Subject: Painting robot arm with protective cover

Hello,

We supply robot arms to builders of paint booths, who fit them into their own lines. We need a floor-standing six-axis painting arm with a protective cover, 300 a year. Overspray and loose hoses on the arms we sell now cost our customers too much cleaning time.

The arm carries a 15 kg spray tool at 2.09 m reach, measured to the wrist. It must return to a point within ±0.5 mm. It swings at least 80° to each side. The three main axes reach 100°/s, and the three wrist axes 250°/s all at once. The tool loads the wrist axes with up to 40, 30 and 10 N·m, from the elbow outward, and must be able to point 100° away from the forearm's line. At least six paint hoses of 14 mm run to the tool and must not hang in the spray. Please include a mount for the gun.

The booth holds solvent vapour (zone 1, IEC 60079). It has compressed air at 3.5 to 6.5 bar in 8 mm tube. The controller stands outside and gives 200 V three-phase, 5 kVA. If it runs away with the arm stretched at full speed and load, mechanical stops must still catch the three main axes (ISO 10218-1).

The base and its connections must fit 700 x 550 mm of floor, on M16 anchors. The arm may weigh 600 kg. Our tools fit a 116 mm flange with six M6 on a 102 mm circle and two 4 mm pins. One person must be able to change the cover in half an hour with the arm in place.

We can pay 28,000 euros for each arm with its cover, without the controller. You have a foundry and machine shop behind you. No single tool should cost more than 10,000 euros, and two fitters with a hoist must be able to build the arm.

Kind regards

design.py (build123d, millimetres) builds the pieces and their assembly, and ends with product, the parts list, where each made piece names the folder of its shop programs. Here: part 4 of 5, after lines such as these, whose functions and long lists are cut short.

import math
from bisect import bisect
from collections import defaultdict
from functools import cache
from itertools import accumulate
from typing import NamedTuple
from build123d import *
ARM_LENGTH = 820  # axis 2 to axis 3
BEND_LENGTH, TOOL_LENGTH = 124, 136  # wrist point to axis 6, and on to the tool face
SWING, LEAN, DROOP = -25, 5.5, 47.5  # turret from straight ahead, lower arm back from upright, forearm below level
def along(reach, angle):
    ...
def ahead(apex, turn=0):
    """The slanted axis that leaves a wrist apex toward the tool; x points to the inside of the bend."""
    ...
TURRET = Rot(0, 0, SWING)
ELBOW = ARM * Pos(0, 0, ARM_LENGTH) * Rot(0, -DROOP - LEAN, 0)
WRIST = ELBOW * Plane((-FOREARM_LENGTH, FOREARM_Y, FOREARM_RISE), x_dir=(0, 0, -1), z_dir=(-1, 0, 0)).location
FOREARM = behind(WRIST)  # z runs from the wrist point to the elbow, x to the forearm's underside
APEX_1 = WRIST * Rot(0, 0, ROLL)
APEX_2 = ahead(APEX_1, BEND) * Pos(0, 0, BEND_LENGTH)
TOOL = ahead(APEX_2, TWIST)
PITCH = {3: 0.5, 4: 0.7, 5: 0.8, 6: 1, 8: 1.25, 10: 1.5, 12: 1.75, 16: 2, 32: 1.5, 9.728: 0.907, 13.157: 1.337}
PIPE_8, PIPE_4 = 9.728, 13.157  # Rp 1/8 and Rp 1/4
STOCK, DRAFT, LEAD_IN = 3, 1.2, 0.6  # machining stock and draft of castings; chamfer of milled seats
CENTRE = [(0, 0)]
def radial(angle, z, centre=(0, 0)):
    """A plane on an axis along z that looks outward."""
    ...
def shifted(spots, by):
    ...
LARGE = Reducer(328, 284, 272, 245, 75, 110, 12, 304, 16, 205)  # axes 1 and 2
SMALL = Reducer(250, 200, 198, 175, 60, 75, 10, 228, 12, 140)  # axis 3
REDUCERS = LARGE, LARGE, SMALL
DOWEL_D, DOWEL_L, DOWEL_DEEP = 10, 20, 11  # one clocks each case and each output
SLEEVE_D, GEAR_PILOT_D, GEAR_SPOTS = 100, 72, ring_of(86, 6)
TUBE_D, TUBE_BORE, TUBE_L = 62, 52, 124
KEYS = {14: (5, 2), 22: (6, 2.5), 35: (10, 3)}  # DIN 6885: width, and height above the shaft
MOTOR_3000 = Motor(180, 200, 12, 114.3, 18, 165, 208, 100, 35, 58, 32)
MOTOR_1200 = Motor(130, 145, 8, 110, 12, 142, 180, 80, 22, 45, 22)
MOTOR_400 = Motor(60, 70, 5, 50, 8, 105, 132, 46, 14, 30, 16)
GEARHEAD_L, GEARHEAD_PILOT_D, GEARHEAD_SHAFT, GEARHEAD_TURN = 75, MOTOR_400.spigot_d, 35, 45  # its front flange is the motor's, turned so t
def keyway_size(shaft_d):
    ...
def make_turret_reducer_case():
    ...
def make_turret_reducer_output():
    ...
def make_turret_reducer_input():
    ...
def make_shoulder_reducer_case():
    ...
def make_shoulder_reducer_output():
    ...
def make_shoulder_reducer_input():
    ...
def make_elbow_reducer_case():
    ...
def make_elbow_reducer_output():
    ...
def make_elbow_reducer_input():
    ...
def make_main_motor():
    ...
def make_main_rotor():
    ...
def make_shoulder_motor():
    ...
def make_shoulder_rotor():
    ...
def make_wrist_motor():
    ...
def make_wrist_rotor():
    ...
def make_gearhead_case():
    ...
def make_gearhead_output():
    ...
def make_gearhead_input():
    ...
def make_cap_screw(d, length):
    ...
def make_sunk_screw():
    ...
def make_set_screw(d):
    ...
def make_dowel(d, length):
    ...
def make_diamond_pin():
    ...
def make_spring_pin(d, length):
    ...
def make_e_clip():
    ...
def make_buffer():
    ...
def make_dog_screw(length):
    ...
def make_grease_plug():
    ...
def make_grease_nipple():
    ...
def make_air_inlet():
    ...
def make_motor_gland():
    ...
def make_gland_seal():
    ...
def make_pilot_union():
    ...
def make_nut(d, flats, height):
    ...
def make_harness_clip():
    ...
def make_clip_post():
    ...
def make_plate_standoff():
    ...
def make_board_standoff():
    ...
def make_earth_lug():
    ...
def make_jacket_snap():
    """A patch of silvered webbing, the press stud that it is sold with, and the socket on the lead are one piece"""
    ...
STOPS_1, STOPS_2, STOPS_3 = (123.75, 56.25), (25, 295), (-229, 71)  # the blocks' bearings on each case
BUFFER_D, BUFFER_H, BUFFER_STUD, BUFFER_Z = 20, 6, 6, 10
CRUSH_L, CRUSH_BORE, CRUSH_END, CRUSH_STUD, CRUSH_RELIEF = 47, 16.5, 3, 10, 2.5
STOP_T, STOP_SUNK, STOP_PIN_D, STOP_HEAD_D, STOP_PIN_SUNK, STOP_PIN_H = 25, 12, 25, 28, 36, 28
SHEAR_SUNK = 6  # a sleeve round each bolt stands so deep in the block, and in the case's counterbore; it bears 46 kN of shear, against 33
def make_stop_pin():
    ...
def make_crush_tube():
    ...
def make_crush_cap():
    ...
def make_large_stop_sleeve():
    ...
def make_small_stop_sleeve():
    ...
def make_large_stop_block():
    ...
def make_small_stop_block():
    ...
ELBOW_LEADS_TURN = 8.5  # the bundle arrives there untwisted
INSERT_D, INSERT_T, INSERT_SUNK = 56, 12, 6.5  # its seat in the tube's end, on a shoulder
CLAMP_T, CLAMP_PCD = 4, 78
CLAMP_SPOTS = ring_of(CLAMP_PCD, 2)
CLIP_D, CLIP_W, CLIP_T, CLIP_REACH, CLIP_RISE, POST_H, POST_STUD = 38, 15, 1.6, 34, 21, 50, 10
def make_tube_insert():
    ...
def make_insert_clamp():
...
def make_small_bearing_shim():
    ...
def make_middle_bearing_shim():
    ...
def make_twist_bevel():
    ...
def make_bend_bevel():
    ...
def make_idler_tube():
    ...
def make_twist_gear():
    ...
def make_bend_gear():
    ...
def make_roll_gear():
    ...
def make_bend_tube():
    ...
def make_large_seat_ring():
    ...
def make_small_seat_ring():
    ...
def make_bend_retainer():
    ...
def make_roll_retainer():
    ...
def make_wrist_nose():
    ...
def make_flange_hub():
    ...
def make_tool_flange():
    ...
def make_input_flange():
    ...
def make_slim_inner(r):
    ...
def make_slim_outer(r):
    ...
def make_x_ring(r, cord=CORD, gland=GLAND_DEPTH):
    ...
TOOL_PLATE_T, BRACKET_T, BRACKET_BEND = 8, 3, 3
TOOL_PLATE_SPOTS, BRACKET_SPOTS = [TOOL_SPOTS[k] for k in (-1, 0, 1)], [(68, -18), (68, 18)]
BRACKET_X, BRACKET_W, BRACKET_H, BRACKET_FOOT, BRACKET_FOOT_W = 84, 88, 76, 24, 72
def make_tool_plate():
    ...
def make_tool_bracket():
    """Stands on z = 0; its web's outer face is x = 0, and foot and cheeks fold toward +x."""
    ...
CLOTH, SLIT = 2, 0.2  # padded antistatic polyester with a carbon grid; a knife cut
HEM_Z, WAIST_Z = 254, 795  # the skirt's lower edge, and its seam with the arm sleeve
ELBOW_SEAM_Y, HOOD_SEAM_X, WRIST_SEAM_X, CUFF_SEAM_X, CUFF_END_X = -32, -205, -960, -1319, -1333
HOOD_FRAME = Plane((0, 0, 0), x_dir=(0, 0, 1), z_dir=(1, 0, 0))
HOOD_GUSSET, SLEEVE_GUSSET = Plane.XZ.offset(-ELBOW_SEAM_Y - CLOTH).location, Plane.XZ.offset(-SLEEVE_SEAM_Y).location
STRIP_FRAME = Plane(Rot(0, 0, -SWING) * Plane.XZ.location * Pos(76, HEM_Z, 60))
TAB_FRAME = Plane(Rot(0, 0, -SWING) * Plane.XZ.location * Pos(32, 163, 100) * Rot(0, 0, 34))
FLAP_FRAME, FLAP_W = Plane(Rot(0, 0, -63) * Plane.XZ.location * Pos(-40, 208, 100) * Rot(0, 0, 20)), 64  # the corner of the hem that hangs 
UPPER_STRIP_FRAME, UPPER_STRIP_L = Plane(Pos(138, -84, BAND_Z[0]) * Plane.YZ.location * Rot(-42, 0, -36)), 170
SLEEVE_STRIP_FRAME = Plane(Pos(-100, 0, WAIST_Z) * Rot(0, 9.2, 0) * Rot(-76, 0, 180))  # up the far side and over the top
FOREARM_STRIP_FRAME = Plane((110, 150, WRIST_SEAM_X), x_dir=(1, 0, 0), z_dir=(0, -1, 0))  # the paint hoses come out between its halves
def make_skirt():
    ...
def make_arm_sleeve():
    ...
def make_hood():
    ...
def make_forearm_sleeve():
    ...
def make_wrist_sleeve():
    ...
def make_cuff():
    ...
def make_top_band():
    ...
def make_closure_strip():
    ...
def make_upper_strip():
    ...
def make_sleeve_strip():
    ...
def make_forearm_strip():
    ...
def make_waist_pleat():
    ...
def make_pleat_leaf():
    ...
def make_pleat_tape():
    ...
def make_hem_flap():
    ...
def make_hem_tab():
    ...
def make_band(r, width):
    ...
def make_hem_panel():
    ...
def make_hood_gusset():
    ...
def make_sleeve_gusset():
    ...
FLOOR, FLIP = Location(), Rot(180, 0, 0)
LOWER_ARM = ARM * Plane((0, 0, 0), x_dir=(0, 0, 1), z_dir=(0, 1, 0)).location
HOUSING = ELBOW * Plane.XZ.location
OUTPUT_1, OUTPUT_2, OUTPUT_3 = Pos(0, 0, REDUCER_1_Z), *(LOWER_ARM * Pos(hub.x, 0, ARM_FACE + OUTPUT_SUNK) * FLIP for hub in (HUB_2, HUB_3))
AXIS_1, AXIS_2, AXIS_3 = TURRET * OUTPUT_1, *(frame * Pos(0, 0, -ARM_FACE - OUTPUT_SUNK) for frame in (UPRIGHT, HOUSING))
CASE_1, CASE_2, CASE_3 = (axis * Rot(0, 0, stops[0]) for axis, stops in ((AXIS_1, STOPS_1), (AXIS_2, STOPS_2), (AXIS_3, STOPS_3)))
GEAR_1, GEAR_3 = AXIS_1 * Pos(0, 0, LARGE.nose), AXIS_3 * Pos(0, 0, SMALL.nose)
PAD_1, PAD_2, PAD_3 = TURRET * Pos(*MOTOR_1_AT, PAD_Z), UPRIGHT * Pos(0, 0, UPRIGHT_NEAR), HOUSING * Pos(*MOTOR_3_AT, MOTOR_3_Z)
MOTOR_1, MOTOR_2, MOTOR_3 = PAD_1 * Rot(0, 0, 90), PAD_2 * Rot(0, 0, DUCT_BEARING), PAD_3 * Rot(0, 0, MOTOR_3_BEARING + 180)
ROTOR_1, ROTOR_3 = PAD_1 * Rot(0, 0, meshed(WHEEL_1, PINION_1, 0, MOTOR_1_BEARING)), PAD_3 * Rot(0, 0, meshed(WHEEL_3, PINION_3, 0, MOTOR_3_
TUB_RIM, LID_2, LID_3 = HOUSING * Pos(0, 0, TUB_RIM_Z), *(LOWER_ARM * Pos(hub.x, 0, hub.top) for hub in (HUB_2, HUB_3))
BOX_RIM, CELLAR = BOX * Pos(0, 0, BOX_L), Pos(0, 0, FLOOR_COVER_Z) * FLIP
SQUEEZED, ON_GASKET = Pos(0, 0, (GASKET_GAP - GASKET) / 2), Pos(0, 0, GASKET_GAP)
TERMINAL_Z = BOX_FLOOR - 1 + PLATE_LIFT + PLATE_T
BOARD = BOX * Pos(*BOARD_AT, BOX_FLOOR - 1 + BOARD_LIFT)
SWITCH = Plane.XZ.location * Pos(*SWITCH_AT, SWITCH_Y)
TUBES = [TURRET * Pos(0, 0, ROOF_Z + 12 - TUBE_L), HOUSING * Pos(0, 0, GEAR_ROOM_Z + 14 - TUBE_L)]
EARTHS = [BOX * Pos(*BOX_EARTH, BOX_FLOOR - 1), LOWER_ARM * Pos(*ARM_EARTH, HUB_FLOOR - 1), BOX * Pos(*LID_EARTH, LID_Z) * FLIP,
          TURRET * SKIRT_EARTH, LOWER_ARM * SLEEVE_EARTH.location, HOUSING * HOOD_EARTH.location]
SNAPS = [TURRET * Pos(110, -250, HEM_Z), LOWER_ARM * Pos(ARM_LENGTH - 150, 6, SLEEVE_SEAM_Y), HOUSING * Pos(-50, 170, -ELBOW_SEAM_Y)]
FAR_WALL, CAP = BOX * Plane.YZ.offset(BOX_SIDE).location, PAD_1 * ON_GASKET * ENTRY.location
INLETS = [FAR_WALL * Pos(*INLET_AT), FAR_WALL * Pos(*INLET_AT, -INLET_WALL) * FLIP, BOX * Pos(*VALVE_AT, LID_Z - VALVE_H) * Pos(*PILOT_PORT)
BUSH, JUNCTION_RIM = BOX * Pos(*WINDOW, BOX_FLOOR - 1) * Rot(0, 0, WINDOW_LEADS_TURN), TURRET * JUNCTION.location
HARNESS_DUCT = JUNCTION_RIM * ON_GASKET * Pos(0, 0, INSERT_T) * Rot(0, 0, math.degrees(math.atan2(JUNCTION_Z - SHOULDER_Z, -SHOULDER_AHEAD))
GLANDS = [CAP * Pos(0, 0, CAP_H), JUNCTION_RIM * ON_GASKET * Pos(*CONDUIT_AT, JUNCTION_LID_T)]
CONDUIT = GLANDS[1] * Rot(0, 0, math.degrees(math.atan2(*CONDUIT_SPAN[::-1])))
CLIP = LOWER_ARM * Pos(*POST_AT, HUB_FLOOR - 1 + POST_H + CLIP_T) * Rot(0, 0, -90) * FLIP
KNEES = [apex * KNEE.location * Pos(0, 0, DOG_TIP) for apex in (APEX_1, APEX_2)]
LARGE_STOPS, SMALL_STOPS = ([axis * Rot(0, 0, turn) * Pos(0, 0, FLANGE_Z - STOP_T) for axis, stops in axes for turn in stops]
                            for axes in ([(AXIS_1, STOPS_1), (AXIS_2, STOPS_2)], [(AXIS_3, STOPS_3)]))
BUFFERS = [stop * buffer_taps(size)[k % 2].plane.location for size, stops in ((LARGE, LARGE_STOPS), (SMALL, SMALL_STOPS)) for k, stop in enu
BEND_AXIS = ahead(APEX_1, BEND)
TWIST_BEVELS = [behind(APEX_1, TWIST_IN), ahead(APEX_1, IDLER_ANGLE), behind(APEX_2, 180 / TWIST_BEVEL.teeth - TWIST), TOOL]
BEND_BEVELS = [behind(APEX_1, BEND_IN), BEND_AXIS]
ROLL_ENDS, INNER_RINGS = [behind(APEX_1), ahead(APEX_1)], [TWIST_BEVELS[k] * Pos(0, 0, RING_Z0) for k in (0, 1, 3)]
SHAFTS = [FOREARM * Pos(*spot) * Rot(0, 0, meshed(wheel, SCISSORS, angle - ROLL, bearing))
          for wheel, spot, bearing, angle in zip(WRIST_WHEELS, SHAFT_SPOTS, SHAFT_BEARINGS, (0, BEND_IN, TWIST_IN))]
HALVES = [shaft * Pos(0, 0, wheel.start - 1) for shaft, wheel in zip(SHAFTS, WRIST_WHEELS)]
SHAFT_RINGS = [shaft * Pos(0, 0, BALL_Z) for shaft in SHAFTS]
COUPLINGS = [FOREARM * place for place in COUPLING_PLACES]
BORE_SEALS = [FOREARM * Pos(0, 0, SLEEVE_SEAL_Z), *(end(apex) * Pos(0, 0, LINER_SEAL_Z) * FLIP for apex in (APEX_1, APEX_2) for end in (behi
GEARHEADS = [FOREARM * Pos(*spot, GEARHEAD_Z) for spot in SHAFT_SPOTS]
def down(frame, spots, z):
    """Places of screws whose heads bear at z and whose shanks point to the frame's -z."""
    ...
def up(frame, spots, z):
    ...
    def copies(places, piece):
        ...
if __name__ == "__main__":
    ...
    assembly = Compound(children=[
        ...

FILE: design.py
        *copies(down(HATCH.location, HATCH_SPOTS, HATCH_T), make_cap_screw(6, 16)),  # Stop hatch screw
        BOX * make_rear_box(),  # Rear box
        *copies(down(BOX, BOX_DOWELS, -16), make_dowel(10, 28)),  # Box dowel
        *copies(down(BOX, BOX_SPOTS, BOX_FLOOR - 1), make_cap_screw(16, 45)),  # Box bolt
        *copies(down(BOX, PLATE_SPOTS, BOX_FLOOR - 1), make_plate_standoff()),  # Plate standoff
        BOX * Pos(0, 0, TERMINAL_Z - PLATE_T) * make_terminal_plate(),  # Terminal plate
        *copies(down(BOX, PLATE_SPOTS, TERMINAL_Z), make_cap_screw(5, 10)),  # Terminal plate screw
        BOX * Pos(*TERMINALS_AT, TERMINAL_Z) * make_terminal_block(POWER_WAYS, POWER_FEET),  # Terminal block
        BOX * Pos(*SIGNAL_TERMINALS_AT, TERMINAL_Z) * Rot(0, 0, 90) * make_terminal_block(SIGNAL_WAYS, SIGNAL_FEET),  # Signal terminal block
        *copies(down(BOX, TERMINAL_TAPS, TERMINAL_Z + 6), make_cap_screw(4, 10)),  # Terminal block screw
        *copies(down(BOARD, BOARD_SPOTS, -BOARD_LIFT), make_board_standoff()),  # Board standoff
        BOARD * make_battery_board(),  # Battery board
        *copies(down(BOARD, BOARD_SPOTS, BOARD_T), make_cap_screw(3, 6)),  # Board screw
        BOX_RIM * SQUEEZED * make_terminal_gasket(),  # Terminal gasket
        BOX_RIM * ON_GASKET * make_terminal_lid(),  # Terminal lid
        BOX_RIM * SQUEEZED * make_valve_gasket(),  # Valve gasket
        BOX_RIM * ON_GASKET * make_valve_lid(),  # Valve lid
        *copies(down(BOX, TERMINAL_LID_SPOTS + VALVE_LID_SPOTS, LID_Z + LID_T), make_cap_screw(6, 20)),  # Box lid screw
        FAR_WALL * Pos(*POWER.at) * make_receptacle(POWER),  # Base connector
        *copies(down(FAR_WALL, POWER.spots(POWER.at), RECEPTACLE_T), make_cap_screw(4, 12)),  # Base connector screw
        FAR_WALL * Pos(*SIGNAL.at) * make_receptacle(SIGNAL),  # Signal connector
        *copies(down(FAR_WALL, SIGNAL.spots(SIGNAL.at), RECEPTACLE_T), make_cap_screw(3, 12)),  # Signal connector screw
        *copies(INLETS, make_air_inlet()),  # Air inlet
        BOX * Pos(*PILOT_INLET_AT, LID_Z + LID_T) * make_pilot_union(),  # Pilot union
        BOX * Pos(*PILOT_INLET_AT, LID_Z) * FLIP * make_nut(UNION_D, 19, 5),  # Pilot union nut
        BOX * Pos(*VALVE_AT, LID_Z) * make_master_valve(),  # Master valve
        BOX * Pos(*SENSOR_AT, LID_Z) * make_pressure_switch(),  # Pressure switch
        *copies(down(BOX, shifted(VALVE_SPOTS, VALVE_AT) + shifted(SENSOR_SPOTS, SENSOR_AT), LID_Z + LID_T), make_cap_screw(6, 16)),  # Valve screw
        SWITCH * make_overrun_switch(),  # Overrun switch
        SWITCH * make_switch_head(),  # Switch head
        *copies(down(SWITCH, SWITCH_SPOTS, 34), make_cap_screw(4, 40)),  # Switch screw
        *copies(down(BOX, [SWITCH_LEAD, *GROMMET_SPOTS], 2), make_switch_grommet()),  # Switch grommet
        BUSH * make_window_bush(),  # Window bush
        BUSH * Pos(0, 0, BUSH_T) * make_insert_clamp(),  # Insert clamp
        *copies(down(BUSH, CLAMP_SPOTS, BUSH_T + CLAMP_T), make_cap_screw(5, 20)),  # Insert clamp screw
        *copies(EARTHS, make_earth_lug()),  # Earth lug
        *copies([lug * Pos(0, 0, 1) for lug in EARTHS], make_cap_screw(5, 8)),  # Earth screw
        *copies([Pos(*STOP_PIN_1, DECK_Z1), *up(LOWER_ARM, [HUB_2.pin, HUB_3.pin], ARM_FACE)], make_stop_pin()),  # Stop pin
        *copies([p for at, size in zip((OUTPUT_1, OUTPUT_2, OUTPUT_3), REDUCERS) for p in down(at, size.output_dowel(), -DOWEL_L / 2)], make_diamond_pin()),  # Output dowel
        *copies([p for at, size in zip((CASE_1, CASE_2, CASE_3), REDUCERS) for p in up(at, size.case_dowel(), size.seat + DOWEL_L / 2)], make_diamond_pin()),  # Case dowel
        *copies(LARGE_STOPS, make_large_stop_block()),  # Large stop block
        *copies(SMALL_STOPS, make_small_stop_block()),  # Small stop block
        *copies([p for stop in LARGE_STOPS for p in up(stop, LARGE.block_spots(), STOP_SUNK)], make_cap_screw(12, 70)),  # Large stop bolt
        *copies([p for stop in SMALL_STOPS for p in up(stop, SMALL.block_spots(), STOP_SUNK)], make_cap_screw(10, 55)),  # Small stop bolt
        *copies([p for stop in LARGE_STOPS for p in down(stop, LARGE.block_spots(), STOP_T - SHEAR_SUNK)], make_large_stop_sleeve()),  # Large stop sleeve
        *copies([p for stop in SMALL_STOPS for p in down(stop, SMALL.block_spots(), STOP_T - SHEAR_SUNK)], make_small_stop_sleeve()),  # Small stop sleeve
        *copies(BUFFERS, make_crush_tube()),  # Crush tube
        *copies([at * Pos(0, 0, CRUSH_L) for at in BUFFERS], make_crush_cap()),  # Crush cap
        *copies([at * Pos(0, 0, CRUSH_L + CRUSH_END) for at in BUFFERS], make_buffer()),  # Stop buffer

        TURRET * make_turret(),  # Turret
        *copies([TURRET * holes.plane.location * Pos(0, 0, holes.end) for holes in DOG_HOLES], make_dowel(10, 32)),  # Switch dog
        *copies(TUBES, make_cable_tube()),  # Cable tube
        *copies([place * Pos(0, 0, TUBE_SEAL_Z) for place in TUBES], make_x_ring(TUBE_GROOVE_R, 1.78, 1.65)),  # Tube seal
        *copies([TUBES[0] * Pos(0, 0, TUBE_L - INSERT_SUNK), BUSH * Pos(0, 0, BUSH_SHOULDER + INSERT_T) * FLIP], make_tube_insert()),  # Tube insert
        TUBES[1] * Pos(0, 0, TUBE_L - INSERT_SUNK) * Rot(0, 0, ELBOW_LEADS_TURN) * make_elbow_insert(),  # Elbow insert
        JUNCTION_RIM * SQUEEZED * make_junction_gasket(),  # Junction gasket
        JUNCTION_RIM * ON_GASKET * make_junction_lid(),  # Junction lid
        *copies(down(JUNCTION_RIM * ON_GASKET, JUNCTION_SPOTS, JUNCTION_LID_T), make_cap_screw(6, 35)),  # Junction lid screw
        JUNCTION_RIM * ON_GASKET * make_duct_insert(),  # Duct insert
        HARNESS_DUCT * make_harness_duct(),  # Harness duct
        LOWER_ARM * Pos(0, 0, DUCT_MOUTH_Y) * FLIP * make_duct_bush(),  # Duct bush
        LID_2 * ON_GASKET * FLIP * make_duct_seal(),  # Duct seal
        CONDUIT * make_motor_conduit(),  # Motor conduit
        CASE_1 * make_turret_reducer_case(),  # Turret reducer case
        OUTPUT_1 * make_turret_reducer_output(),  # Turret reducer output
        AXIS_1 * make_turret_reducer_input(),  # Turret reducer input
        *copies(up(AXIS_1, LARGE.free_spots(STOPS_1), LARGE.head_z), make_cap_screw(12, 45)),  # Turret bolt
        *copies(up(FLOOR, LARGE.output_spots(), DECK_Z0 + 1), make_cap_screw(12, 45)),  # Deck bolt
        GEAR_1 * make_turret_gear(),  # Turret gear
        *copies(down(GEAR_1, GEAR_SPOTS, WEB), make_cap_screw(6, 20)),  # Turret gear screw
        *copies([MOTOR_1, MOTOR_3], make_main_motor()),  # Main motor
        *copies([ROTOR_1, ROTOR_3], make_main_rotor()),  # Main rotor
        ROTOR_1 * make_turret_pinion(),  # Turret pinion
        *copies([rotor * PINION_HOLES[0].plane.location * Pos(0, 0, MOTOR_1200.shaft_d / 2 + 8) for rotor in (ROTOR_1, ROTOR_3)], make_set_screw(6)),  # Set screw
        *copies(down(MOTOR_1, MOTOR_1200.spots(), MOTOR_1200.flange), make_cap_screw(8, 25)),  # Turret motor screw
        PAD_1 * SQUEEZED * make_turret_motor_gasket(),  # Turret motor gasket
        PAD_1 * ON_GASKET * make_turret_motor_cover(),  # Turret motor cover
        *copies(down(PAD_1 * ON_GASKET, COVER_1.spots, COVER_FLANGE), make_cap_screw(6, 25)),  # Turret cover screw
        CAP * make_entry_cap(),  # Entry cap
        *copies(down(CAP, CAP_SPOTS, CAP_T), make_cap_screw(4, 12)),  # Entry cap screw
        *copies(GLANDS, make_motor_gland()),  # Motor gland
        *copies(GLANDS, make_gland_seal()),  # Gland seal

        CASE_2 * make_shoulder_reducer_case(),  # Shoulder reducer case
        OUTPUT_2 * make_shoulder_reducer_output(),  # Shoulder reducer output
        AXIS_2 * make_shoulder_reducer_input(),  # Shoulder reducer input
        *copies(up(AXIS_2, LARGE.free_spots(STOPS_2), LARGE.head_z), make_cap_screw(12, 45)),  # Shoulder bolt
        MOTOR_2 * make_shoulder_motor(),  # Shoulder motor
        PAD_2 * make_shoulder_rotor(),  # Shoulder rotor
        *copies(down(MOTOR_2, MOTOR_3000.spots(), MOTOR_3000.flange), make_cap_screw(12, 35)),  # Shoulder motor screw
        PAD_2 * SQUEEZED * make_shoulder_motor_gasket(),  # Shoulder motor gasket
        PAD_2 * ON_GASKET * make_shoulder_motor_cover(),  # Shoulder motor cover
        *copies(down(PAD_2 * ON_GASKET, COVER_2.spots, COVER_FLANGE), make_cap_screw(6, 25)),  # Shoulder cover screw
        LOWER_ARM * make_lower_arm(),  # Lower arm
        *copies(down(LOWER_ARM, LARGE.output_spots(), HUB_FLOOR - 1), make_cap_screw(12, 40)),  # Lower hub bolt
        *copies(down(LOWER_ARM, SMALL.output_spots((ARM_LENGTH, 0)), HUB_FLOOR - 1), make_cap_screw(10, 40)),  # Upper hub bolt
        LID_2 * SQUEEZED * make_shoulder_lid_gasket(),  # Shoulder lid gasket
        LID_2 * ON_GASKET * make_shoulder_lid(),  # Shoulder lid
        LID_3 * SQUEEZED * make_elbow_lid_gasket(),  # Elbow lid gasket
        LID_3 * ON_GASKET * make_elbow_lid(),  # Elbow lid
        *copies(down(LID_2 * ON_GASKET, HUB_2.lid_spots(), HUB_LID_T) + down(LID_3 * ON_GASKET, HUB_3.lid_spots(), HUB_LID_T), make_cap_screw(6, 16)),  # Hub lid screw
        LOWER_ARM * Pos(*POST_AT, HUB_FLOOR - 1) * make_clip_post(),  # Clip post
        CLIP * make_harness_clip(),  # Harness clip
        CLIP * FLIP * make_cap_screw(6, 10),  # Harness clip screw

        HOUSING * make_elbow_housing(),  # Elbow housing
        CASE_3 * make_elbow_reducer_case(),  # Elbow reducer case
        OUTPUT_3 * make_elbow_reducer_output(),  # Elbow reducer output
        AXIS_3 * make_elbow_reducer_input(),  # Elbow reducer input
        *copies(up(AXIS_3, SMALL.free_spots(STOPS_3), SMALL.head_z), make_cap_screw(10, 35)),  # Elbow bolt
        GEAR_3 * make_elbow_gear(),  # Elbow gear
        *copies(down(GEAR_3, GEAR_SPOTS, WEB), make_cap_screw(6, 20)),  # Elbow gear screw
        ROTOR_3 * make_elbow_pinion(),  # Elbow pinion
        *copies(down(MOTOR_3, MOTOR_1200.spots(), MOTOR_1200.flange), make_cap_screw(8, 25)),  # Elbow motor screw
        TUB_RIM * SQUEEZED * make_elbow_cover_gasket(),  # Elbow cover gasket
        TUB_RIM * ON_GASKET * make_elbow_cover(),  # Elbow cover
        *copies(down(TUB_RIM * ON_GASKET, COVER_3.spots, COVER_FLANGE), make_cap_screw(6, 25)),  # Elbow cover screw
        Pos(0, HATCH_Y, INLET_Z) * Rot(-90, 0, 0) * make_grease_nipple(),  # Grease nipple
        *copies([TURRET * Pos(0, RIM_R - 2, VENT_Z) * Rot(-90, 0, 0), *down(PAD_2, PORT_2_SPOTS, 0), *down(HOUSING, PORT_3_SPOTS, MOTOR_3_Z + STOCK),
                 FOREARM * WRIST_PORT.plane.location * Pos(0, 0, WRIST_PORT.start - 0.5), APEX_2 * WRIST_VENT.plane.location * Pos(0, 0, WRIST_VENT.start - 3)], make_grease_plug()),  # Grease plug

        FOREARM * make_forearm(),  # Forearm
        FOREARM * make_window_trim(),  # Window trim
        FOREARM * ROOT.location * make_bulkhead(),  # Bulkhead
        *copies(down(FOREARM * ROOT.location, ROOT_DOWEL, BULKHEAD_Z0 - 8), make_dowel(6, 30)),  # Root dowel
        *copies(up(FOREARM * ROOT.location, ROOT_SPOTS, BULKHEAD_Z0 - FOREARM_FLANGE), make_cap_screw(8, 45)),  # Root bolt
        GEARHEADS[0] * make_gearhead_case(),  # Roll gearhead case
        COUPLINGS[0] * Pos(0, 0, GEARHEAD_SHAFT) * make_gearhead_output(),  # Roll gearhead output
        GEARHEADS[0] * make_gearhead_input(),  # Roll gearhead input
        *copies(GEARHEADS[1:], make_gearhead_case()),  # Gearhead case
        *copies([at * Pos(0, 0, GEARHEAD_SHAFT) for at in COUPLINGS[1:]], make_gearhead_output()),  # Gearhead output
        *copies(GEARHEADS[1:], make_gearhead_input()),  # Gearhead input
        *copies(down(FOREARM * ROOT.location, GEARHEAD_SPOTS, GEARHEAD_Z + MOTOR_400.flange), make_cap_screw(5, 20)),  # Gearhead screw
        *copies([head * Pos(0, 0, GEARHEAD_L) for head in GEARHEADS], make_wrist_motor()),  # Wrist motor
        *copies([head * Pos(0, 0, GEARHEAD_L) for head in GEARHEADS], make_wrist_rotor()),  # Wrist rotor
        *copies([p for head in GEARHEADS for p in down(head, MOTOR_400.spots(), GEARHEAD_L + MOTOR_400.flange)], make_cap_screw(5, 16)),  # Wrist motor screw
        *copies(COUPLINGS, make_coupling()),  # Coupling
        *copies(COUPLINGS, make_coupling_spider()),  # Coupling spider
        *copies(COUPLINGS, make_shaft_hub()),  # Shaft hub
        *copies([at * HUB_SCREW.offset(HUB_CHEEK).location for at in COUPLINGS], make_cap_screw(6, 16)),  # Shaft hub screw
        *copies([at * COUPLING_TAP.plane.location * Pos(0, 0, MOTOR_400.shaft_d / 2 + KEYS[MOTOR_400.shaft_d][1] + 8) for at in COUPLINGS], make_set_screw(8)),  # Coupling screw
        *copies(SHAFTS, make_drive_shaft()),  # Drive shaft
        *copies([shaft * radial(90, SHAFT_PIN_Z).location for shaft in SHAFTS], make_spring_pin(SHAFT_PIN_D, SHAFT_D)),  # Shaft pin
        FOREARM * make_bearing_plate(),  # Bearing plate
        *copies(up(FOREARM, BEARING_PLATE_SPOTS, PLATE_HEAD_Z), make_cap_screw(5, 30)),  # Bearing plate screw
        SHAFTS[0] * make_roll_quill(),  # Roll quill
        SHAFTS[1] * make_bend_quill(),  # Bend quill
        SHAFTS[2] * make_twist_quill(),  # Twist quill
        *copies([shaft * Pos(0, 0, quill_front(wheel) + 0.3) for shaft, wheel in zip(SHAFTS, WRIST_WHEELS)], make_needle_bearing()),  # Needle bearing
        *copies(SHAFT_RINGS, make_shaft_bearing_outer()),  # Shaft bearing outer ring

        *copies(SHAFT_RINGS, make_shaft_bearing_inner()),  # Shaft bearing inner ring
        SHAFTS[0] * make_roll_pinion(),  # Roll pinion
        SHAFTS[1] * make_bend_pinion(),  # Bend pinion
        SHAFTS[2] * make_twist_pinion(),  # Twist pinion
        *copies(HALVES, make_scissors_gear()),  # Scissors gear
        *copies([half * Pos(0, 0, z) for half in HALVES for z in SPRING_ZS], make_scissors_spring()),  # Scissors spring
        *copies([half * Pos(*along(SPRING_R, side * PIN_ANGLE), end + side * SPRING_PIN_L / 2) for half in HALVES for side, end in ((1, SPRING_ZS[0]), (-1, HALF_T))],
                make_spring_pin(SPRING_PIN_D, SPRING_PIN_L)),  # Scissors pin
        *copies([half * Pos(0, 0, -1.07) for half in HALVES], make_e_clip()),  # E-clip
        FOREARM * make_hose_sleeve(),  # Hose sleeve
        *copies(BORE_SEALS, make_bore_seal()),  # Bore seal
        FOREARM * Pos(0, 0, COLLAR_Z + COLLAR_T) * make_guide_plate(),  # Guide plate
        *copies(down(FOREARM, LINER_SPOTS, COLLAR_Z + COLLAR_T + GUIDE_T), make_cap_screw(4, 20)),  # Guide plate screw

        FOREARM * make_input_flange(),  # Input flange
        FOREARM * Pos(*WRIST_DOWEL, PLATE_Z0 - 5) * make_dowel(5, 40),  # Wrist dowel
        *copies(up(FOREARM, WRIST_SPOTS, WRIST_HEAD_Z), make_cap_screw(5, 60)),  # Wrist screw
        FOREARM * make_roll_retainer(),  # Roll retainer
        *copies(up(FOREARM, INPUT_SPOTS, ROLL_RETAINER_Z + 5), make_cap_screw(4, 16)),  # Roll retainer screw
        FOREARM * Pos(0, 0, ROLL_SEAL_Z) * make_x_ring(ROLL_HOUSING_R),  # Roll seal
        FOREARM * Pos(0, 0, SEAT_Z) * make_slim_outer(OUTER_R),  # Large bearing outer ring
        FOREARM * Pos(0, 0, SEAT_Z) * make_slim_inner(OUTER_R),  # Large bearing inner ring
        ROLL_ENDS[0] * make_roll_gear(),  # Roll gear
        *copies(down(ROLL_ENDS[0], ROLL_SPOTS, ROLL_COLLAR_Z), make_cap_screw(4, 35)),  # Roll gear screw
        *copies(down(ROLL_ENDS[0], ROLL_DOWELS, FACE_Z - 6), make_dowel(5, 30)),  # Roll dowel
        ROLL_ENDS[0] * Pos(0, 0, RING_Z1) * make_middle_bearing_shim(),  # Middle bearing shim
        APEX_1 * make_roll_housing(),  # Roll housing
        *copies(ROLL_ENDS, make_large_seat_ring()),  # Large seat ring
        *copies([end * Pos(0, 0, RING_Z0) for end in ROLL_ENDS], make_slim_outer(MIDDLE_R)),  # Middle bearing outer ring
        *copies([end * Pos(0, 0, RING_Z0) for end in ROLL_ENDS], make_slim_inner(MIDDLE_R)),  # Middle bearing inner ring
        ROLL_ENDS[1] * make_bend_retainer(),  # Bend retainer
        *copies(down(ROLL_ENDS[1], ROLL_SPOTS, RETAINER_Z - 5), make_cap_screw(4, 25)),  # Bend retainer screw
        ROLL_ENDS[1] * Pos(0, 0, BEND_SEAL_Z) * make_x_ring(MIDDLE_R + SHOULDER_IN),  # Bend seal
        BEND_BEVELS[0] * make_bend_gear(),  # Bend gear
        *copies(BEND_BEVELS, make_bend_bevel()),  # Bend bevel
        *copies([p for at in BEND_BEVELS for p in up(at, BEND_BEVEL.spots, BEND_BEVEL.recess_z)], make_cap_screw(3, 20)),  # Bend bevel screw
        *copies([p for at in BEND_BEVELS for p in down(at, BEND_BEVEL.pins, TUBE_Z0 - PIN_L / 2)], make_dowel(PIN_D, PIN_L)),  # Bend bevel dowel
        *copies([at * Pos(0, 0, SHIM_Z) for at in BEND_BEVELS], make_bend_bevel_shim()),  # Bend bevel shim
        *copies([at * Pos(0, 0, SHIM_Z) for at in BEND_BEVELS], make_small_bearing_shim()),  # Small bearing shim
        BEND_AXIS * make_bend_tube(),  # Bend tube
        APEX_2 * make_bend_housing(),  # Bend housing
        *copies([BEND_AXIS * holes.plane.location * Pos(0, 0, SUNK_HEAD_R) for holes in BEND_TUBE_HOLES], make_sunk_screw()),  # Bend housing screw
        TWIST_BEVELS[0] * make_twist_gear(),  # Twist gear
        *copies(TWIST_BEVELS, make_twist_bevel()),  # Twist bevel
        *copies([p for at in TWIST_BEVELS for p in up(at, TWIST_BEVEL.spots, TWIST_BEVEL.recess_z)], make_cap_screw(3, 30)),  # Twist bevel screw
        *copies([p for at in TWIST_BEVELS for p in down(at, TWIST_BEVEL.pins, TUBE_Z0 - PIN_L / 2)], make_dowel(PIN_D, PIN_L)),  # Twist bevel dowel
        *copies([at * Pos(0, 0, SHIM_Z) for at in TWIST_BEVELS], make_twist_bevel_shim()),  # Twist bevel shim
        TWIST_BEVELS[1] * make_idler_tube(),  # Idler tube
        *copies([APEX_1, APEX_2], make_wrist_liner()),  # Wrist liner
        KNEES[0] * make_dog_screw(DOG_SCREWS[0]),  # Roll liner screw
        KNEES[1] * make_dog_screw(DOG_SCREWS[1]),  # Bend liner screw
        *copies(INNER_RINGS, make_slim_outer(INNER_R)),  # Small bearing outer ring
        *copies(INNER_RINGS, make_slim_inner(INNER_R)),  # Small bearing inner ring
        ahead(APEX_2) * make_small_seat_ring(),  # Small seat ring
        ahead(APEX_2) * make_wrist_nose(),  # Wrist nose
        *copies(down(ahead(APEX_2), BEND_SPOTS, RETAINER_Z - 5), make_cap_screw(4, 25)),  # Wrist nose screw
        ahead(APEX_2) * Pos(0, 0, TWIST_SEAL_Z) * make_x_ring(INNER_R + SHOULDER_IN),  # Twist seal
        TOOL * make_flange_hub(),  # Flange hub
        TOOL * make_tool_flange(),  # Tool flange
        *copies(down(TOOL, HUB_SPOTS, TOOL_LENGTH - 5), make_cap_screw(4, 12)),  # Flange screw
        *copies(down(TOOL, HUB_PINS, HUB_END - PIN_L / 2), make_dowel(PIN_D, PIN_L)),  # Flange dowel
        *copies(down(TOOL, TOOL_PINS, TOOL_LENGTH - PIN_L / 2), make_dowel(PIN_D, PIN_L)),  # Tool dowel
        TOOL * Pos(0, 0, TOOL_LENGTH) * make_tool_plate(),  # Tool plate
        *copies(down(TOOL, TOOL_PLATE_SPOTS, TOOL_LENGTH + TOOL_PLATE_T), make_cap_screw(6, 16)),  # Tool plate screw
        TOOL * Pos(BRACKET_X, 0, TOOL_LENGTH) * Rot(0, 180, 0) * make_tool_bracket(),  # Tool bracket
        *copies(up(TOOL, BRACKET_SPOTS, TOOL_LENGTH - BRACKET_T), make_cap_screw(6, 10)),  # Bracket screw

        Pos(0, 0, HEM_Z) * make_band(RIM_R - 0.8, 10),  # Hem band
        TURRET * Pos(0, 0, HEM_Z - CLOTH) * make_hem_panel(),  # Hem panel
        TURRET * make_skirt(),  # Skirt
        TURRET * make_top_band(),  # Top band
        TURRET * STRIP_FRAME.location * make_closure_strip(),  # Closure strip
        TURRET * UPPER_STRIP_FRAME.location * make_upper_strip(),  # Upper strip
        TURRET * TAB_FRAME.location * make_hem_tab(),  # Hem tab
        TURRET * FLAP_FRAME.location * make_hem_flap(),  # Hem flap
        TURRET * make_arm_sleeve(),  # Arm sleeve
        TURRET * make_waist_pleat(),  # Waist pleat
        TURRET * make_pleat_leaf(),  # Pleat leaf
        TURRET * make_pleat_tape(),  # Pleat tape
        TURRET * SLEEVE_STRIP_FRAME.location * make_sleeve_strip(),  # Sleeve strip
        ELBOW * SLEEVE_GUSSET * make_sleeve_gusset(),  # Sleeve gusset
        HOUSING * Pos(0, 0, -ELBOW_SEAM_Y) * make_band(DRUM_R - 0.3, 7),  # Elbow band
        ELBOW * HOOD_GUSSET * make_hood_gusset(),  # Hood gusset
        ELBOW * HOOD_FRAME.location * make_hood(),  # Hood
        ELBOW * HOOD_FRAME.location * make_forearm_sleeve(),  # Forearm sleeve
        ELBOW * HOOD_FRAME.location * FOREARM_STRIP_FRAME.location * make_forearm_strip(),  # Forearm strip
        ELBOW * HOOD_FRAME.location * make_wrist_sleeve(),  # Wrist sleeve
        ELBOW * HOOD_FRAME.location * make_cuff(),  # Cuff
        *copies(SNAPS, make_jacket_snap()),  # Jacket snap
    ])

    # ------------------------------------------------------------ pieces
    BLUE, BLACK, STEEL, IRON, DUCTILE, CAST_ALLOY = "#0b27a6 paint", "black paint", "mild steel S235", "cast iron", "ductile iron", "aluminium A356"
    MADE = {
        (IRON, BLUE): ["Pedestal", "Rear box"],
        (DUCTILE, BLUE): ["Turret", "Lower arm"],
        (CAST_ALLOY, BLUE): ["Turret motor cover", "Shoulder motor cover", "Elbow housing", "Elbow cover", "Forearm", "Roll housing", "Bend housing"],
        (STEEL, BLUE): ["Floor cover", "Terminal lid", "Valve lid", "Shoulder lid", "Elbow lid", "Stop hatch", "Junction lid", "Harness duct"],
        ("structural steel S355", BLACK): ["Tool plate", "Tool bracket"],
        ("alloy steel 42CrMo4", "zinc steel"): ["Large stop block", "Small stop block"],
        (STEEL, "zinc steel"): ["Terminal plate", "Insert clamp", "Crush tube", "Crush cap", "Motor conduit"],
        ("structural steel S355", "steel"): ["Drive shaft"],
        ("stainless spring steel 301", "stainless steel"): ["Twist bevel shim", "Bend bevel shim", "Small bearing shim", "Middle bearing shim"],
        ("spring steel", "steel"): ["Scissors spring"],
        ("steel C45", "steel"): ["Cable tube", "Roll quill", "Bend quill", "Twist quill", "Idler tube"],
        ("steel C45", "chrome"): ["Bend tube", "Flange hub"],
        ("case-hardening steel 16MnCr5", "steel"): ["Roll pinion", "Bend pinion", "Twist pinion"],
        ("stainless steel 304", "stainless steel"): ["Tool flange"],
        ("alloy steel 42CrMo4", "steel"): ["Turret gear", "Turret pinion", "Elbow gear", "Elbow pinion",
                                           "Scissors gear", "Roll gear", "Bend gear", "Twist gear", "Bend bevel", "Twist bevel", "Stop pin", "Large stop sleeve", "Small stop sleeve"],
        ("aluminium 6061-T6", BLUE): ["Bulkhead", "Bearing plate", "Input flange", "Roll retainer", "Bend retainer", "Small seat ring", "Wrist nose", "Entry cap"],
        ("aluminium 6061-T6", "dark grey anodised aluminium"): ["Large seat ring"],
        ("acetal (POM)", "white plastic"): ["Hose sleeve", "Guide plate", "Window bush", "Cellar liner"],
        ("aluminium 6061-T6", "aluminium"): ["Duct bush"],
        ("phosphor bronze", "bronze"): ["Wrist liner"],
        ("rubber NBR", "black rubber"): ["Floor gasket", "Terminal gasket", "Valve gasket", "Turret motor gasket", "Shoulder motor gasket",
                                         "Shoulder lid gasket", "Elbow lid gasket", "Elbow cover gasket", "Junction gasket"],
        ("FR4", "green plastic"): ["Battery board"],
        ("fabric", "white fabric"): ["Hem panel", "Skirt", "Top band", "Closure strip", "Hem tab", "Arm sleeve", "Sleeve gusset", "Hood gusset",
                                     "Hood", "Forearm sleeve", "Wrist sleeve", "Cuff", "Upper strip", "Sleeve strip", "Forearm strip", "Waist pleat",
                                     "Pleat leaf", "Pleat tape", "Hem flap"]}
    STANDARD = {  # cap screws are class 12.9, and all but the earth screws are set with thread locker; dowels with retaining compound
        "ISO4762 M3x6": ["Board screw"], "ISO4762 M3x12": ["Signal connector screw"], "ISO4762 M3x20": ["Bend bevel screw"], "ISO4762 M3x30": ["Twist bevel screw"],
        "ISO4762 M4x10": ["Terminal block screw"], "ISO4762 M4x12": ["Flange screw", "Base connector screw", "Entry cap screw"], "ISO4762 M4x16": ["Roll retainer screw"],
        "ISO4762 M4x20": ["Guide plate screw"], "ISO4762 M4x25": ["Bend retainer screw", "Wrist nose screw"], "ISO4762 M4x35": ["Roll gear screw"],
        "ISO4762 M4x40": ["Switch screw"], "ISO4762 M5x8": ["Earth screw"], "ISO4762 M5x10": ["Terminal plate screw"], "ISO4762 M5x16": ["Wrist motor screw"],
        "ISO4762 M5x20": ["Gearhead screw", "Insert clamp screw"], "ISO4762 M5x30": ["Bearing plate screw"], "ISO4762 M5x60": ["Wrist screw"], "ISO4762 M6x10": ["Bracket screw", "Harness clip screw"],
        "ISO4762 M6x16": ["Floor cover screw", "Valve screw", "Hub lid screw", "Tool plate screw", "Stop hatch screw", "Shaft hub screw"],
        "ISO4762 M6x20": ["Box lid screw", "Turret gear screw", "Elbow gear screw"],
        "ISO4762 M6x25": ["Turret cover screw", "Shoulder cover screw", "Elbow cover screw"], "ISO4762 M6x35": ["Junction lid screw"],
        "ISO4762 M8x25": ["Turret motor screw", "Elbow motor screw"], "ISO4762 M8x45": ["Root bolt"], "ISO4762 M10x35": ["Elbow bolt"],
        "ISO4762 M10x40": ["Upper hub bolt"], "ISO4762 M10x55": ["Small stop bolt"], "ISO4762 M12x35": ["Shoulder motor screw"], "ISO4762 M12x40": ["Lower hub bolt"],
        "ISO4762 M12x45": ["Deck bolt", "Turret bolt", "Shoulder bolt"], "ISO4762 M12x70": ["Large stop bolt"], "ISO4762 M16x45": ["Box bolt"],
        "ISO10642 M5x14": ["Bend housing screw"], "ISO4026 M6x8": ["Set screw"], "ISO4026 M8x8": ["Coupling screw"],
        "ISO7089 M16": ["Floor washer"], "DIN6799 8": ["E-clip"], "ISO2338 4x12": ["Bend bevel dowel", "Twist bevel dowel", "Flange dowel", "Tool dowel"],
        "ISO2338 5x30": ["Roll dowel"], "ISO2338 5x40": ["Wrist dowel"], "ISO2338 6x30": ["Root dowel"],
        "ISO2338 10x28": ["Box dowel"], "ISO2338 10x32": ["Switch dog"],
        "BEARING 6903": ["Shaft bearing outer ring", "Shaft bearing inner ring"]}  # the sealed kind, 2RS

    def threads(d, spots, start, end, male=False, pitch=None):
        return [{"male": male, "d": d, "pitch": pitch or PITCH[d], "from": [x, y, start], "to": [x, y, end]} for x, y in spots]

    def bought(name, grams, finish="steel", material="steel", tapped=()):
        return {"bought": name, "grams": grams, "finish": finish, "material": material, **({"threads": tapped} if tapped else {})}

    def reducer(axis, name, size, case_g, output_g, input_g, hollow=True):
        return {f"{axis} reducer case": bought(name, case_g, "blackened steel"),
                f"{axis} reducer output": bought(name, output_g, tapped=threads(size.thread, size.output_spots(), 0, 24)),
                f"{axis} reducer input": bought(name, input_g, tapped=threads(6, GEAR_SPOTS, size.nose, size.nose - 16) * hollow)}

    def motor(kind, rating, case_g, rotor_g):
        name = f"AC servo motor 200 V {rating}, with oil seal, 24 V brake, absolute encoder and thermal protector"
        return {f"{kind} motor": bought(name, case_g, BLACK), f"{kind} rotor": bought(name, rotor_g)}

    def gearhead(kind, ratio):
        name = f"planetary gearbox 60 mm {ratio}:1, oil filled, 30 N m rated and 50 peak"
        return {f"{kind} case": bought(name, 700, "aluminium", tapped=threads(5, MOTOR_400.spots(), GEARHEAD_L, GEARHEAD_L - 11)),
                f"{kind} output": bought(name, 300), f"{kind} input": bought(name, 80)}
    LIMIT_SWITCH = "roller-lever limit switch Ex ia, two gold NC contacts, 8.2 V 8 mA"
    GLAND = "sealing gland M32x1.5 for a 25 conduit"
    pieces = {
        **{name: {"folder": name.lower().replace(" ", "_"), "material": material, "finish": finish} for (material, finish), names in MADE.items() for name in names},
        **{name: {"bought": size} for size, names in STANDARD.items() for name in names},
        **reducer("Turret", "hollow cycloidal reducer 57:1, 1960 N m", LARGE, 16000, 27000, 2000),
        **reducer("Shoulder", "cycloidal reducer 141:1, 3130 N m", LARGE, 16000, 30000, 800, hollow=False),
        **reducer("Elbow", "hollow cycloidal reducer 46:1, 980 N m", SMALL, 7000, 10500, 2000),
        **motor("Main", "1.2 kW, 7.6 N m at 1500 rpm, 3000 at most", 6200, 1800),
        **motor("Shoulder", "3 kW, 19 N m at 1500 rpm, 3000 at most", 14000, 5000),
        **motor("Wrist", "400 W, 1.3 N m at 3000 rpm, 5000 at most", 1250, 350),
        **gearhead("Roll gearhead", 16),  # the roll motor also bears the bend moment
        **gearhead("Gearhead", 12),
        **{f"{size} bearing {ring} ring": bought(f"crossed roller bearing {2 * r}x{2 * (r + SECTION)}x{SECTION}", round(1.4 * r))
           for size, r in (("Large", OUTER_R), ("Middle", MIDDLE_R), ("Small", INNER_R)) for ring in ("outer", "inner")},
        "Floor bolt": {**bought("socket-head anchor bolt M16", 85, "blackened steel", tapped=threads(16, CENTRE, 0, -FOOT_T - 2, True)),
                       "hosted": True},
        **{f"{place} seal": bought(f"X-ring {size}, FKM 80 Shore A", grams, "black rubber", "rubber FKM")
           for place, size, grams in (("Roll", "171.12x2.62", 5.5), ("Bend", "120.32x2.62", 4), ("Twist", "88.57x2.62", 3), ("Tube", "60.05x1.78", 1))},
        "Bore seal": bought("rotary lip seal 63x66x2.8, FKM", 0.9, "black rubber", "rubber FKM"),
        "Window trim": bought("edge trim, U-section for a 7 wall", 17, "black rubber", "rubber NBR"),
        "Needle bearing": bought("drawn cup needle bearing HK2016, 20 x 26 x 16", 19),
        **{f"{place} dowel": bought("diamond locating pin, hardened and ground, shank 10 m6, head 9.9, 20 long", 10) for place in ("Output", "Case")},
        "Shaft pin": bought("spring pin ISO 8752 5x22", 2.1),
        "Scissors pin": bought("spring pin ISO 8752 3x6", 0.2),
        "Stop buffer": bought("polyurethane stop buffer 20x6 with M6 stud, 95 Shore A", 5, "black rubber", "TPU", threads(6, CENTRE, 0, -BUFFER_STUD, True)),
        "Coupling": bought("hub of a backlash-free jaw coupling, size 19, bore 14 H7 with keyway", 82, "aluminium", "aluminium",
                           [{"male": False, "d": 8, "pitch": PITCH[8], "from": [COUPLING_D / 2, 0, COUPLING_HUB / 2], "to": [keyway_size(MOTOR_400.shaft_d)[1], 0, COUPLING_HUB / 2]}]),
        "Coupling spider": bought("spider of a backlash-free jaw coupling, size 19, 64 Shore D, 21 N m rated and 42 peak", 9, "green rubber", "TPU"),
        "Shaft hub": bought("slit hub of a backlash-free jaw coupling, size 19, bore 22", 62, "aluminium", "aluminium",
                            [{"male": False, "d": 6, "pitch": PITCH[6], "from": [*HUB_SCREW.offset(-HUB_SLIT / 2).origin], "to": [*HUB_SCREW.offset(-13).origin]}]),
        # A liner screw is run in to touch and backed off half a turn, so that the liner floats; its coat locks it there and keeps the grease in.
        **{f"{axis} liner screw": bought(f"dog-point set screw ISO 4028 M8x{length}, coated all along with sealing thread lock to DIN 267-27", round(0.3 * length),
                                         tapped=threads(8, CENTRE, length, DOG_POINT_L, True))
           for axis, length in zip(("Roll", "Bend"), DOG_SCREWS)},
        "Duct seal": bought("V-ring VA-50, FKM", 8, "black rubber", "rubber FKM"),
        "Jacket snap": bought("sew-on earthing patch of conductive webbing, with a 10 mm press stud and its crimp socket", 4, "grey fabric", "fabric"),
        "Tube insert": bought("slit cable sealing insert 58x12, fifteen holes", 29, "black rubber", "rubber NBR"),
        "Elbow insert": bought("slit cable sealing insert 58x12, fifteen holes", 33, "black rubber", "rubber NBR"),
        "Duct insert": bought("slit cable sealing insert 52x12, eleven holes", 25, "black rubber", "rubber NBR"),
        "Switch grommet": bought("cable sealing sleeve for a 7 hole and a 5 cable", 0.4, "black rubber", "rubber NBR"),
        "Earth lug": bought("crimp ring terminal M5 for 6 mm2, angled", 2, "tin", "copper"),
        "Grease plug": bought("socket plug DIN 906 R1/8", 4, tapped=threads(PIPE_8, CENTRE, 0, -8, True)),
        "Grease nipple": bought("grease nipple DIN 71412 R1/4", 14, tapped=threads(PIPE_4, CENTRE, 0, -7, True)),
        "Air inlet": bought("push-in stud fitting R1/4 for 8 mm tube, 10 bar", 30, "nickel", "brass", threads(PIPE_4, CENTRE, 0, -8, True)),
        "Pilot union": bought("push-in bulkhead union M16x1 for 8 mm tube at both ends, with seal, 10 bar", 38, "nickel", "brass", threads(UNION_D, CENTRE, 0, -UNION_L, True, 1)),
        "Pilot union nut": bought("lock nut M16x1", 5, "nickel", "brass", threads(UNION_D, CENTRE, 0, 5, pitch=1)),
        "Base connector": bought("keyed box receptacle MIL-DTL-5015 40-10, 500 V, 80 A x 4, 46 A x 9 and 13 A x 16", 260, "nickel", "aluminium"),
        "Signal connector": bought("keyed box receptacle MIL-DTL-5015 28-21, 37 contacts", 110, "nickel", "aluminium"),
        "Motor gland": bought(GLAND, 70, "nickel", "brass", threads(32, CENTRE, 0, -7, True)),
        "Gland seal": bought(GLAND, 4, "black rubber", "rubber NBR"),
        "Harness clip": bought("rubber-lined P-clip DIN 3016, 38x15", 32, "zinc steel"),
        "Clip post": bought("hexagon spacer M6x50, male and female", 56, tapped=threads(6, CENTRE, 0, -POST_STUD, True) + threads(6, CENTRE, POST_H, POST_H - 12)),
        "Plate standoff": bought("hexagon spacer M5x40, male and female", 17, tapped=threads(5, CENTRE, 0, -8, True) + threads(5, CENTRE, PLATE_LIFT, PLATE_LIFT - 10)),
        "Board standoff": bought("hexagon spacer M3x12, male and female", 2.5, "brass", "brass", threads(3, CENTRE, 0, -6, True) + threads(3, CENTRE, BOARD_LIFT, BOARD_LIFT - 7)),
        "Terminal block": bought("double-deck through terminal strip 600 V, 30 ways: 57 A x 4, 32 A x 10 and 17 A x 16", 170, "grey plastic", "PA6"),
        "Signal terminal block": bought("double-deck terminal strip Ex i, 40 ways", 110, "#5aa0dc plastic", "PA6"),
        "Master valve": bought("air-piloted purge exhaust valve with two outlets and Ex ia flow switch, 7 bar", 420, "aluminium", "aluminium",
                               threads(6, VALVE_SPOTS, 0, -12) + threads(PIPE_4, [PILOT_PORT], -VALVE_H, 11 - VALVE_H)),
        "Pressure switch": bought("differential pressure switch Ex ia, 2 to 20 kPa, 8.2 V 8 mA", 90, "black plastic", "aluminium", threads(6, SENSOR_SPOTS, 0, -12)),
        "Hem band": bought("elastic webbing band 10 x 2, conductive, with hook-and-loop ends", 12, "white fabric", "fabric"),
        "Elbow band": bought("elastic webbing band 7 x 2, conductive, with hook-and-loop ends", 6, "white fabric", "fabric"),
        "Overrun switch": bought(LIMIT_SWITCH, 120, "grey paint", "zinc"),
        "Switch head": bought(LIMIT_SWITCH, 50, "#d8d8cc paint", "zinc")}
    pieces["Scissors spring"]["flexible"] = True
    pieces["Crush tube"]["threads"] = threads(8, CENTRE, -CRUSH_RELIEF, -CRUSH_STUD, True)

    def one(*names):
        return [f"{name}-1" for name in names]

    def many(name, last, first=1):
        return [f"{name}-{k}" for k in range(first, last + 1)]

    def sixes(name, k):
        return many(name, 6 * k, 6 * k - 5)

    def twos(name, k):
        return many(name, 2 * k, 2 * k - 1)

    def bevel_set(axis, k):
        return [f"{axis} bevel-{k}", f"{axis} bevel shim-{k}", *sixes(f"{axis} bevel screw", k), *twos(f"{axis} bevel dowel", k)]

    def buffers(last, first):
        return [copy for name in ("Crush tube", "Crush cap", "Stop buffer") for copy in many(name, last, first)]

    def jacket_earth(k):
        return [f"Jacket snap-{k}", f"Earth lug-{k + 3}", f"Earth screw-{k + 3}"]

    def rings(size, k):
        return [f"{size} bearing outer ring-{k}", f"{size} bearing inner ring-{k}"]

    def gearhead_part(part, k):
        return f"Roll gearhead {part}-1" if k == 1 else f"Gearhead {part}-{k - 1}"

    # ------------------------------------------------------------ bodies and joints
    WRIST_AXES = list(enumerate(("roll", "bend", "twist"), 1))
    bodies = {
        "base": one("Pedestal"),
        "turret": one("Turret", "Cable tube", "Tube seal", "Tube insert", "Duct insert", "Turret reducer case", "Main motor", "Turret motor gasket", "Turret motor cover", "Entry cap", "Motor conduit",
                      "Shoulder reducer case", "Shoulder motor", "Shoulder motor gasket", "Shoulder motor cover", "Junction gasket", "Junction lid", "Harness duct", "Duct bush", "Duct seal",
                      "Hem band", "Hem panel", "Skirt", "Top band", "Closure strip", "Upper strip", "Hem tab", "Hem flap")
        + many("Case dowel", 2) + many("Entry cap screw", 4) + many("Motor gland", 2) + many("Gland seal", 2) + many("Junction lid screw", 4) + jacket_earth(1) + many("Large stop sleeve", 8)
        + many("Switch dog", 2) + many("Large stop block", 4) + many("Large stop bolt", 8) + buffers(4, 1) + many("Grease plug", 3) + many("Turret bolt", 12)
        + many("Turret motor screw", 4) + many("Turret cover screw", 4) + many("Shoulder bolt", 12) + many("Shoulder motor screw", 4) + many("Shoulder cover screw", 7),
        "turret gear": one("Turret reducer input", "Turret gear") + many("Turret gear screw", 6),
        "turret rotor": one("Main rotor", "Turret pinion", "Set screw"),
        "shoulder rotor": one("Shoulder rotor", "Shoulder reducer input"),
        "lower arm": one("Lower arm", "Shoulder reducer output", "Elbow reducer output", "Shoulder lid gasket", "Shoulder lid", "Elbow lid gasket", "Elbow lid",
                         "Clip post", "Harness clip", "Harness clip screw", "Arm sleeve", "Waist pleat", "Pleat leaf", "Pleat tape", "Sleeve strip", "Sleeve gusset")
        + jacket_earth(2) + many("Output dowel", 3, 2)
        + ["Earth lug-2", "Earth screw-2"] + many("Stop pin", 3, 2) + many("Lower hub bolt", 12) + many("Upper hub bolt", 12) + many("Hub lid screw", 24),
        "forearm": one("Elbow housing", "Elbow insert", "Elbow reducer case", "Elbow cover gasket", "Elbow cover", "Forearm", "Bulkhead", "Root dowel", "Bearing plate", "Hose sleeve",
                       "Guide plate", "Input flange", "Wrist dowel", "Roll retainer", "Roll seal", "Large bearing outer ring", "Elbow band", "Hood gusset", "Hood", "Forearm sleeve",
                       "Forearm strip", "Window trim", "Roll quill", "Bend quill", "Twist quill", "Bore seal")
        + ["Case dowel-3"] + many("Bearing plate screw", 11)
        + ["Cable tube-2", "Tube seal-2", "Main motor-2"] + many("Small stop block", 2) + many("Small stop bolt", 4) + many("Small stop sleeve", 4) + buffers(6, 5) + jacket_earth(3)
        + many("Grease plug", 6, 4) + many("Elbow bolt", 8) + many("Elbow motor screw", 4)
        + many("Elbow cover screw", 8) + many("Root bolt", 10) + one("Roll gearhead case") + many("Gearhead case", 2) + many("Gearhead screw", 12) + many("Wrist motor", 3)
        + many("Wrist motor screw", 12) + many("Needle bearing", 3) + many("Shaft bearing outer ring", 3) + many("Guide plate screw", 3)
        + many("Wrist screw", 11) + many("Roll retainer screw", 8),
        "elbow gear": one("Elbow reducer input", "Elbow gear") + many("Elbow gear screw", 6),
        "elbow rotor": ["Main rotor-2", "Elbow pinion-1", "Set screw-2"],
        # Wrist sleeve and cuff bend with the housings under them but don't roll: these turn inside the cloth
        "roll housing": one("Roll housing", "Roll gear", "Large bearing inner ring", "Middle bearing shim", "Bend retainer", "Bend seal", "Wrist liner", "Roll liner screw", "Wrist sleeve")
        + many("Roll gear screw", 6) + many("Roll dowel", 2) + many("Large seat ring", 2) + many("Middle bearing outer ring", 2) + many("Bend retainer screw", 6) + many("Bore seal", 3, 2),
        "bend gear": one("Bend gear", "Middle bearing inner ring", "Small bearing outer ring", "Small bearing shim") + bevel_set("Bend", 1),
        "bend housing": one("Bend housing", "Bend tube", "Small seat ring", "Wrist nose", "Twist seal", "Bend liner screw", "Cuff") + bevel_set("Bend", 2)
        + ["Middle bearing inner ring-2", "Small bearing shim-2", "Wrist liner-2", "Grease plug-7"]
        + many("Small bearing outer ring", 3, 2) + many("Bend housing screw", 6) + many("Wrist nose screw", 6) + many("Bore seal", 5, 4),
        "twist gear": one("Twist gear", "Small bearing inner ring") + bevel_set("Twist", 1),
        "idler": ["Idler tube-1", "Small bearing inner ring-2"] + bevel_set("Twist", 2) + bevel_set("Twist", 3),
        "flange": one("Flange hub", "Tool flange", "Tool plate", "Tool bracket") + ["Small bearing inner ring-3"] + bevel_set("Twist", 4)
        + many("Flange screw", 6) + many("Flange dowel", 2) + many("Tool dowel", 2) + many("Tool plate screw", 3) + many("Bracket screw", 2),
        **{f"{axis} shaft": [f"{axis.title()} pinion-1", gearhead_part("output", k), *twos("Scissors spring", k), *twos("Scissors pin", k)]
           + [f"{name}-{k}" for name in ("Coupling", "Coupling screw", "Coupling spider", "Shaft hub", "Shaft hub screw", "Drive shaft", "Shaft pin",
                                         "Shaft bearing inner ring", "Scissors gear", "E-clip")]
           for k, axis in WRIST_AXES},
        **{f"{axis} rotor": [f"Wrist rotor-{k}", gearhead_part("input", k)] for k, axis in WRIST_AXES}}

    def point(frame, x=0, y=0, z=0):
        return [round(v, 4) for v in (frame * Pos(x, y, z)).position]

    def way(frame, x=0, y=0, z=1):
        return [round(v, 7) for v in ((frame * Pos(x, y, z)).position - frame.position).normalized()]

    def hinge(name, on, frame, span=None, moves=None):
        return {"name": name, "type": "hinge", "on": on, "moves": moves or name, "at": point(frame), "axis": way(frame), **({"range": span} if span else {})}

    FOLDED = 90 + LEAN + DROOP  # the forearm from straight in line with the lower arm
    joints = [
        hinge("turret", "base", AXIS_1, [-90 - SWING, 90 - SWING]),
        hinge("shoulder", "turret", AXIS_2, [LEAN - 50, LEAN + 100], "lower arm"),
        hinge("elbow", "lower arm", AXIS_3, [-5 - FOLDED, 163 - FOLDED], "forearm"),
        hinge("roll", "forearm", WRIST, [-360, 360], "roll housing"),
        hinge("bend", "roll housing", BEND_AXIS, [-360, 360], "bend housing"),
        hinge("twist", "bend housing", TOOL, [-360, 360], "flange"),
        hinge("turret gear", "turret", GEAR_1), hinge("turret rotor", "turret", PAD_1), hinge("shoulder rotor", "turret", PAD_2),
        hinge("elbow gear", "forearm", GEAR_3), hinge("elbow rotor", "forearm", PAD_3),
        hinge("bend gear", "roll housing", WRIST), hinge("twist gear", "bend gear", WRIST), hinge("idler", "bend housing", BEND_AXIS),
        *(hinge(f"{axis} {part}", "forearm", GEARHEADS[k - 1]) for k, axis in WRIST_AXES for part in ("shaft", "rotor"))]

    def geared(follows, drive, ratio, follower, driver, **more):
        return {"follows": follows, "drive": drive, "ratio": ratio, "between": [follower, driver], **more}

    WRIST_INPUTS = ("roll", "bend gear", "twist gear")
    couples = [
        geared("turret gear", "turret", 57, "Turret reducer input-1", "Turret reducer output-1", unit=True),
        geared("turret rotor", "turret gear", -WHEEL_1.teeth / PINION_1.teeth, "Turret pinion-1", "Turret gear-1"),
        geared("shoulder rotor", "shoulder", 141, "Shoulder reducer input-1", "Shoulder reducer output-1", unit=True),
        geared("elbow gear", "elbow", 46, "Elbow reducer input-1", "Elbow reducer output-1", unit=True),
        geared("elbow rotor", "elbow gear", -WHEEL_3.teeth / PINION_3.teeth, "Elbow pinion-1", "Elbow gear-1"),
        geared("bend gear", "bend", 1, "Bend bevel-1", "Bend bevel-2"),
        geared("idler", "twist", 1, "Twist bevel-3", "Twist bevel-4"),
        geared("twist gear", "idler", 1, "Twist bevel-1", "Twist bevel-2"),
        *(geared(f"{axis} shaft", WRIST_INPUTS[k - 1], WRIST_WHEELS[k - 1].teeth / SCISSORS.teeth, f"{axis.title()} pinion-1", f"{axis.title()} gear-1")
          for k, axis in WRIST_AXES),
        *(geared(f"{axis} rotor", f"{axis} shaft", 16 if k == 1 else 12, gearhead_part("input", k), gearhead_part("output", k), unit=True) for k, axis in WRIST_AXES)]

    def drive(joint, kind, k, rated, peak, speed, **more):
        return {"joint": joint, "by": [f"{kind} motor-{k}", f"{kind} rotor-{k}"], "rated": rated, "peak": peak, "speed": speed, "brake": True, **more}

    # Motor torque x ratio x efficiency: 7.6 x 148 x 0.8, 19 x 141 x 0.83, 7.6 x 149 x 0.8, and 1.3 x 69, 42 and 34 x 0.82 (0.87 for the gears, and 3 N m at most for the seals).
    # The roll motor's amplifier must be set to hold it to 85% of its peak, for the coupling's sake.
    drives = [drive("turret", "Main", 1, 900, 2500, 120), drive("shoulder", "Shoulder", 1, 2220, 5500, 125), drive("elbow", "Main", 2, 900, 2400, 120),
              drive("roll", "Wrist", 1, 73, 170, 360), drive("bend", "Wrist", 2, 45, 120, 400, **{"with": "roll"}), drive("twist", "Wrist", 3, 35, 95, 450, **{"with": "bend"})]

    # ------------------------------------------------------------ order of assembly
    def put(names, frame=None, travel=0):
        """The copies come along the frame's z axis: from +z, or from -z with a negative travel."""
        return {"put": names, **({"from": way(frame, z=travel), "travel": abs(travel)} if travel else {})}

    def group(name, *steps):
        return {"group": name, "steps": list(steps)}

    def reducer_parts(axis):
        return one(*(f"{axis} reducer {part}" for part in ("case", "output", "input")))

    def geared_reducer(axis, frame):
        return group(f"{axis} reducer", put(reducer_parts(axis)), put(one(f"{axis} gear"), frame, 40), put(many(f"{axis} gear screw", 6), frame, 50))

    def geared_motor(axis, k, rotor):
        return group(f"{axis} motor", put([f"Main motor-{k}", f"Main rotor-{k}"]), put(one(f"{axis} pinion"), rotor, -60),
                     put([f"Set screw-{k}"], rotor * PINION_HOLES[0].plane.location, 100))

    def scissors_pinion(axis, k):
        return [group(f"{axis} half", put([f"Scissors gear-{k}"]), put([f"Scissors pin-{2 * k}"], FOREARM, 20)),
                group(f"{axis} pinion", put(one(f"{axis.title()} pinion")), put([f"Scissors pin-{2 * k - 1}"], FOREARM, -30),
                      *(put([spring], FOREARM, -30) for spring in twos("Scissors spring", k)),
                      put([f"@{axis} half"], FOREARM, -30), put([f"E-clip-{k}"], HALVES[k - 1] * radial(180, 0).location, 30))]

    def shaft_parts(axis, k):
        return [group(f"{axis} quill", put(one(f"{axis.title()} quill")), put([f"Needle bearing-{k}"], FOREARM, -30), put(rings("Shaft", k), FOREARM, 20)),
                group(f"{axis} gearhead", put([gearhead_part(part, k) for part in ("case", "output", "input")]), put([f"Coupling-{k}"], FOREARM, -40),
                      put([f"Coupling screw-{k}"], COUPLINGS[k - 1] * COUPLING_TAP.plane.location, 40), put([f"Coupling spider-{k}"], FOREARM, -30)),
                group(f"{axis} hub", put([f"Shaft hub-{k}"]), put([f"Shaft hub screw-{k}"], COUPLINGS[k - 1] * HUB_SCREW.location, 30))]

    def bevel_steps(axis, k):
        at = (BEND_BEVELS if axis == "Bend" else TWIST_BEVELS)[k - 1]
        shims = [f"{axis} bevel shim-{k}", *[f"Small bearing shim-{k}"] * (axis == "Bend")]
        return [put(twos(f"{axis} bevel dowel", k) + shims, at, -40), put([f"{axis} bevel-{k}"], at, -40), put(sixes(f"{axis} bevel screw", k), at, -60)]

    def sealed_liner(k):
        return group(f"liner {k}", put([f"Wrist liner-{k}"]), *(put([f"Bore seal-{n + 1}"], BORE_SEALS[n], -10) for n in (2 * k - 1, 2 * k)))

    def earthed(k):
        return [put([f"Earth {part}-{k}"], EARTHS[k - 1], 50) for part in ("lug", "screw")]

    def stops(first):
        return [f"@stop {first}", f"@stop {first + 1}"]
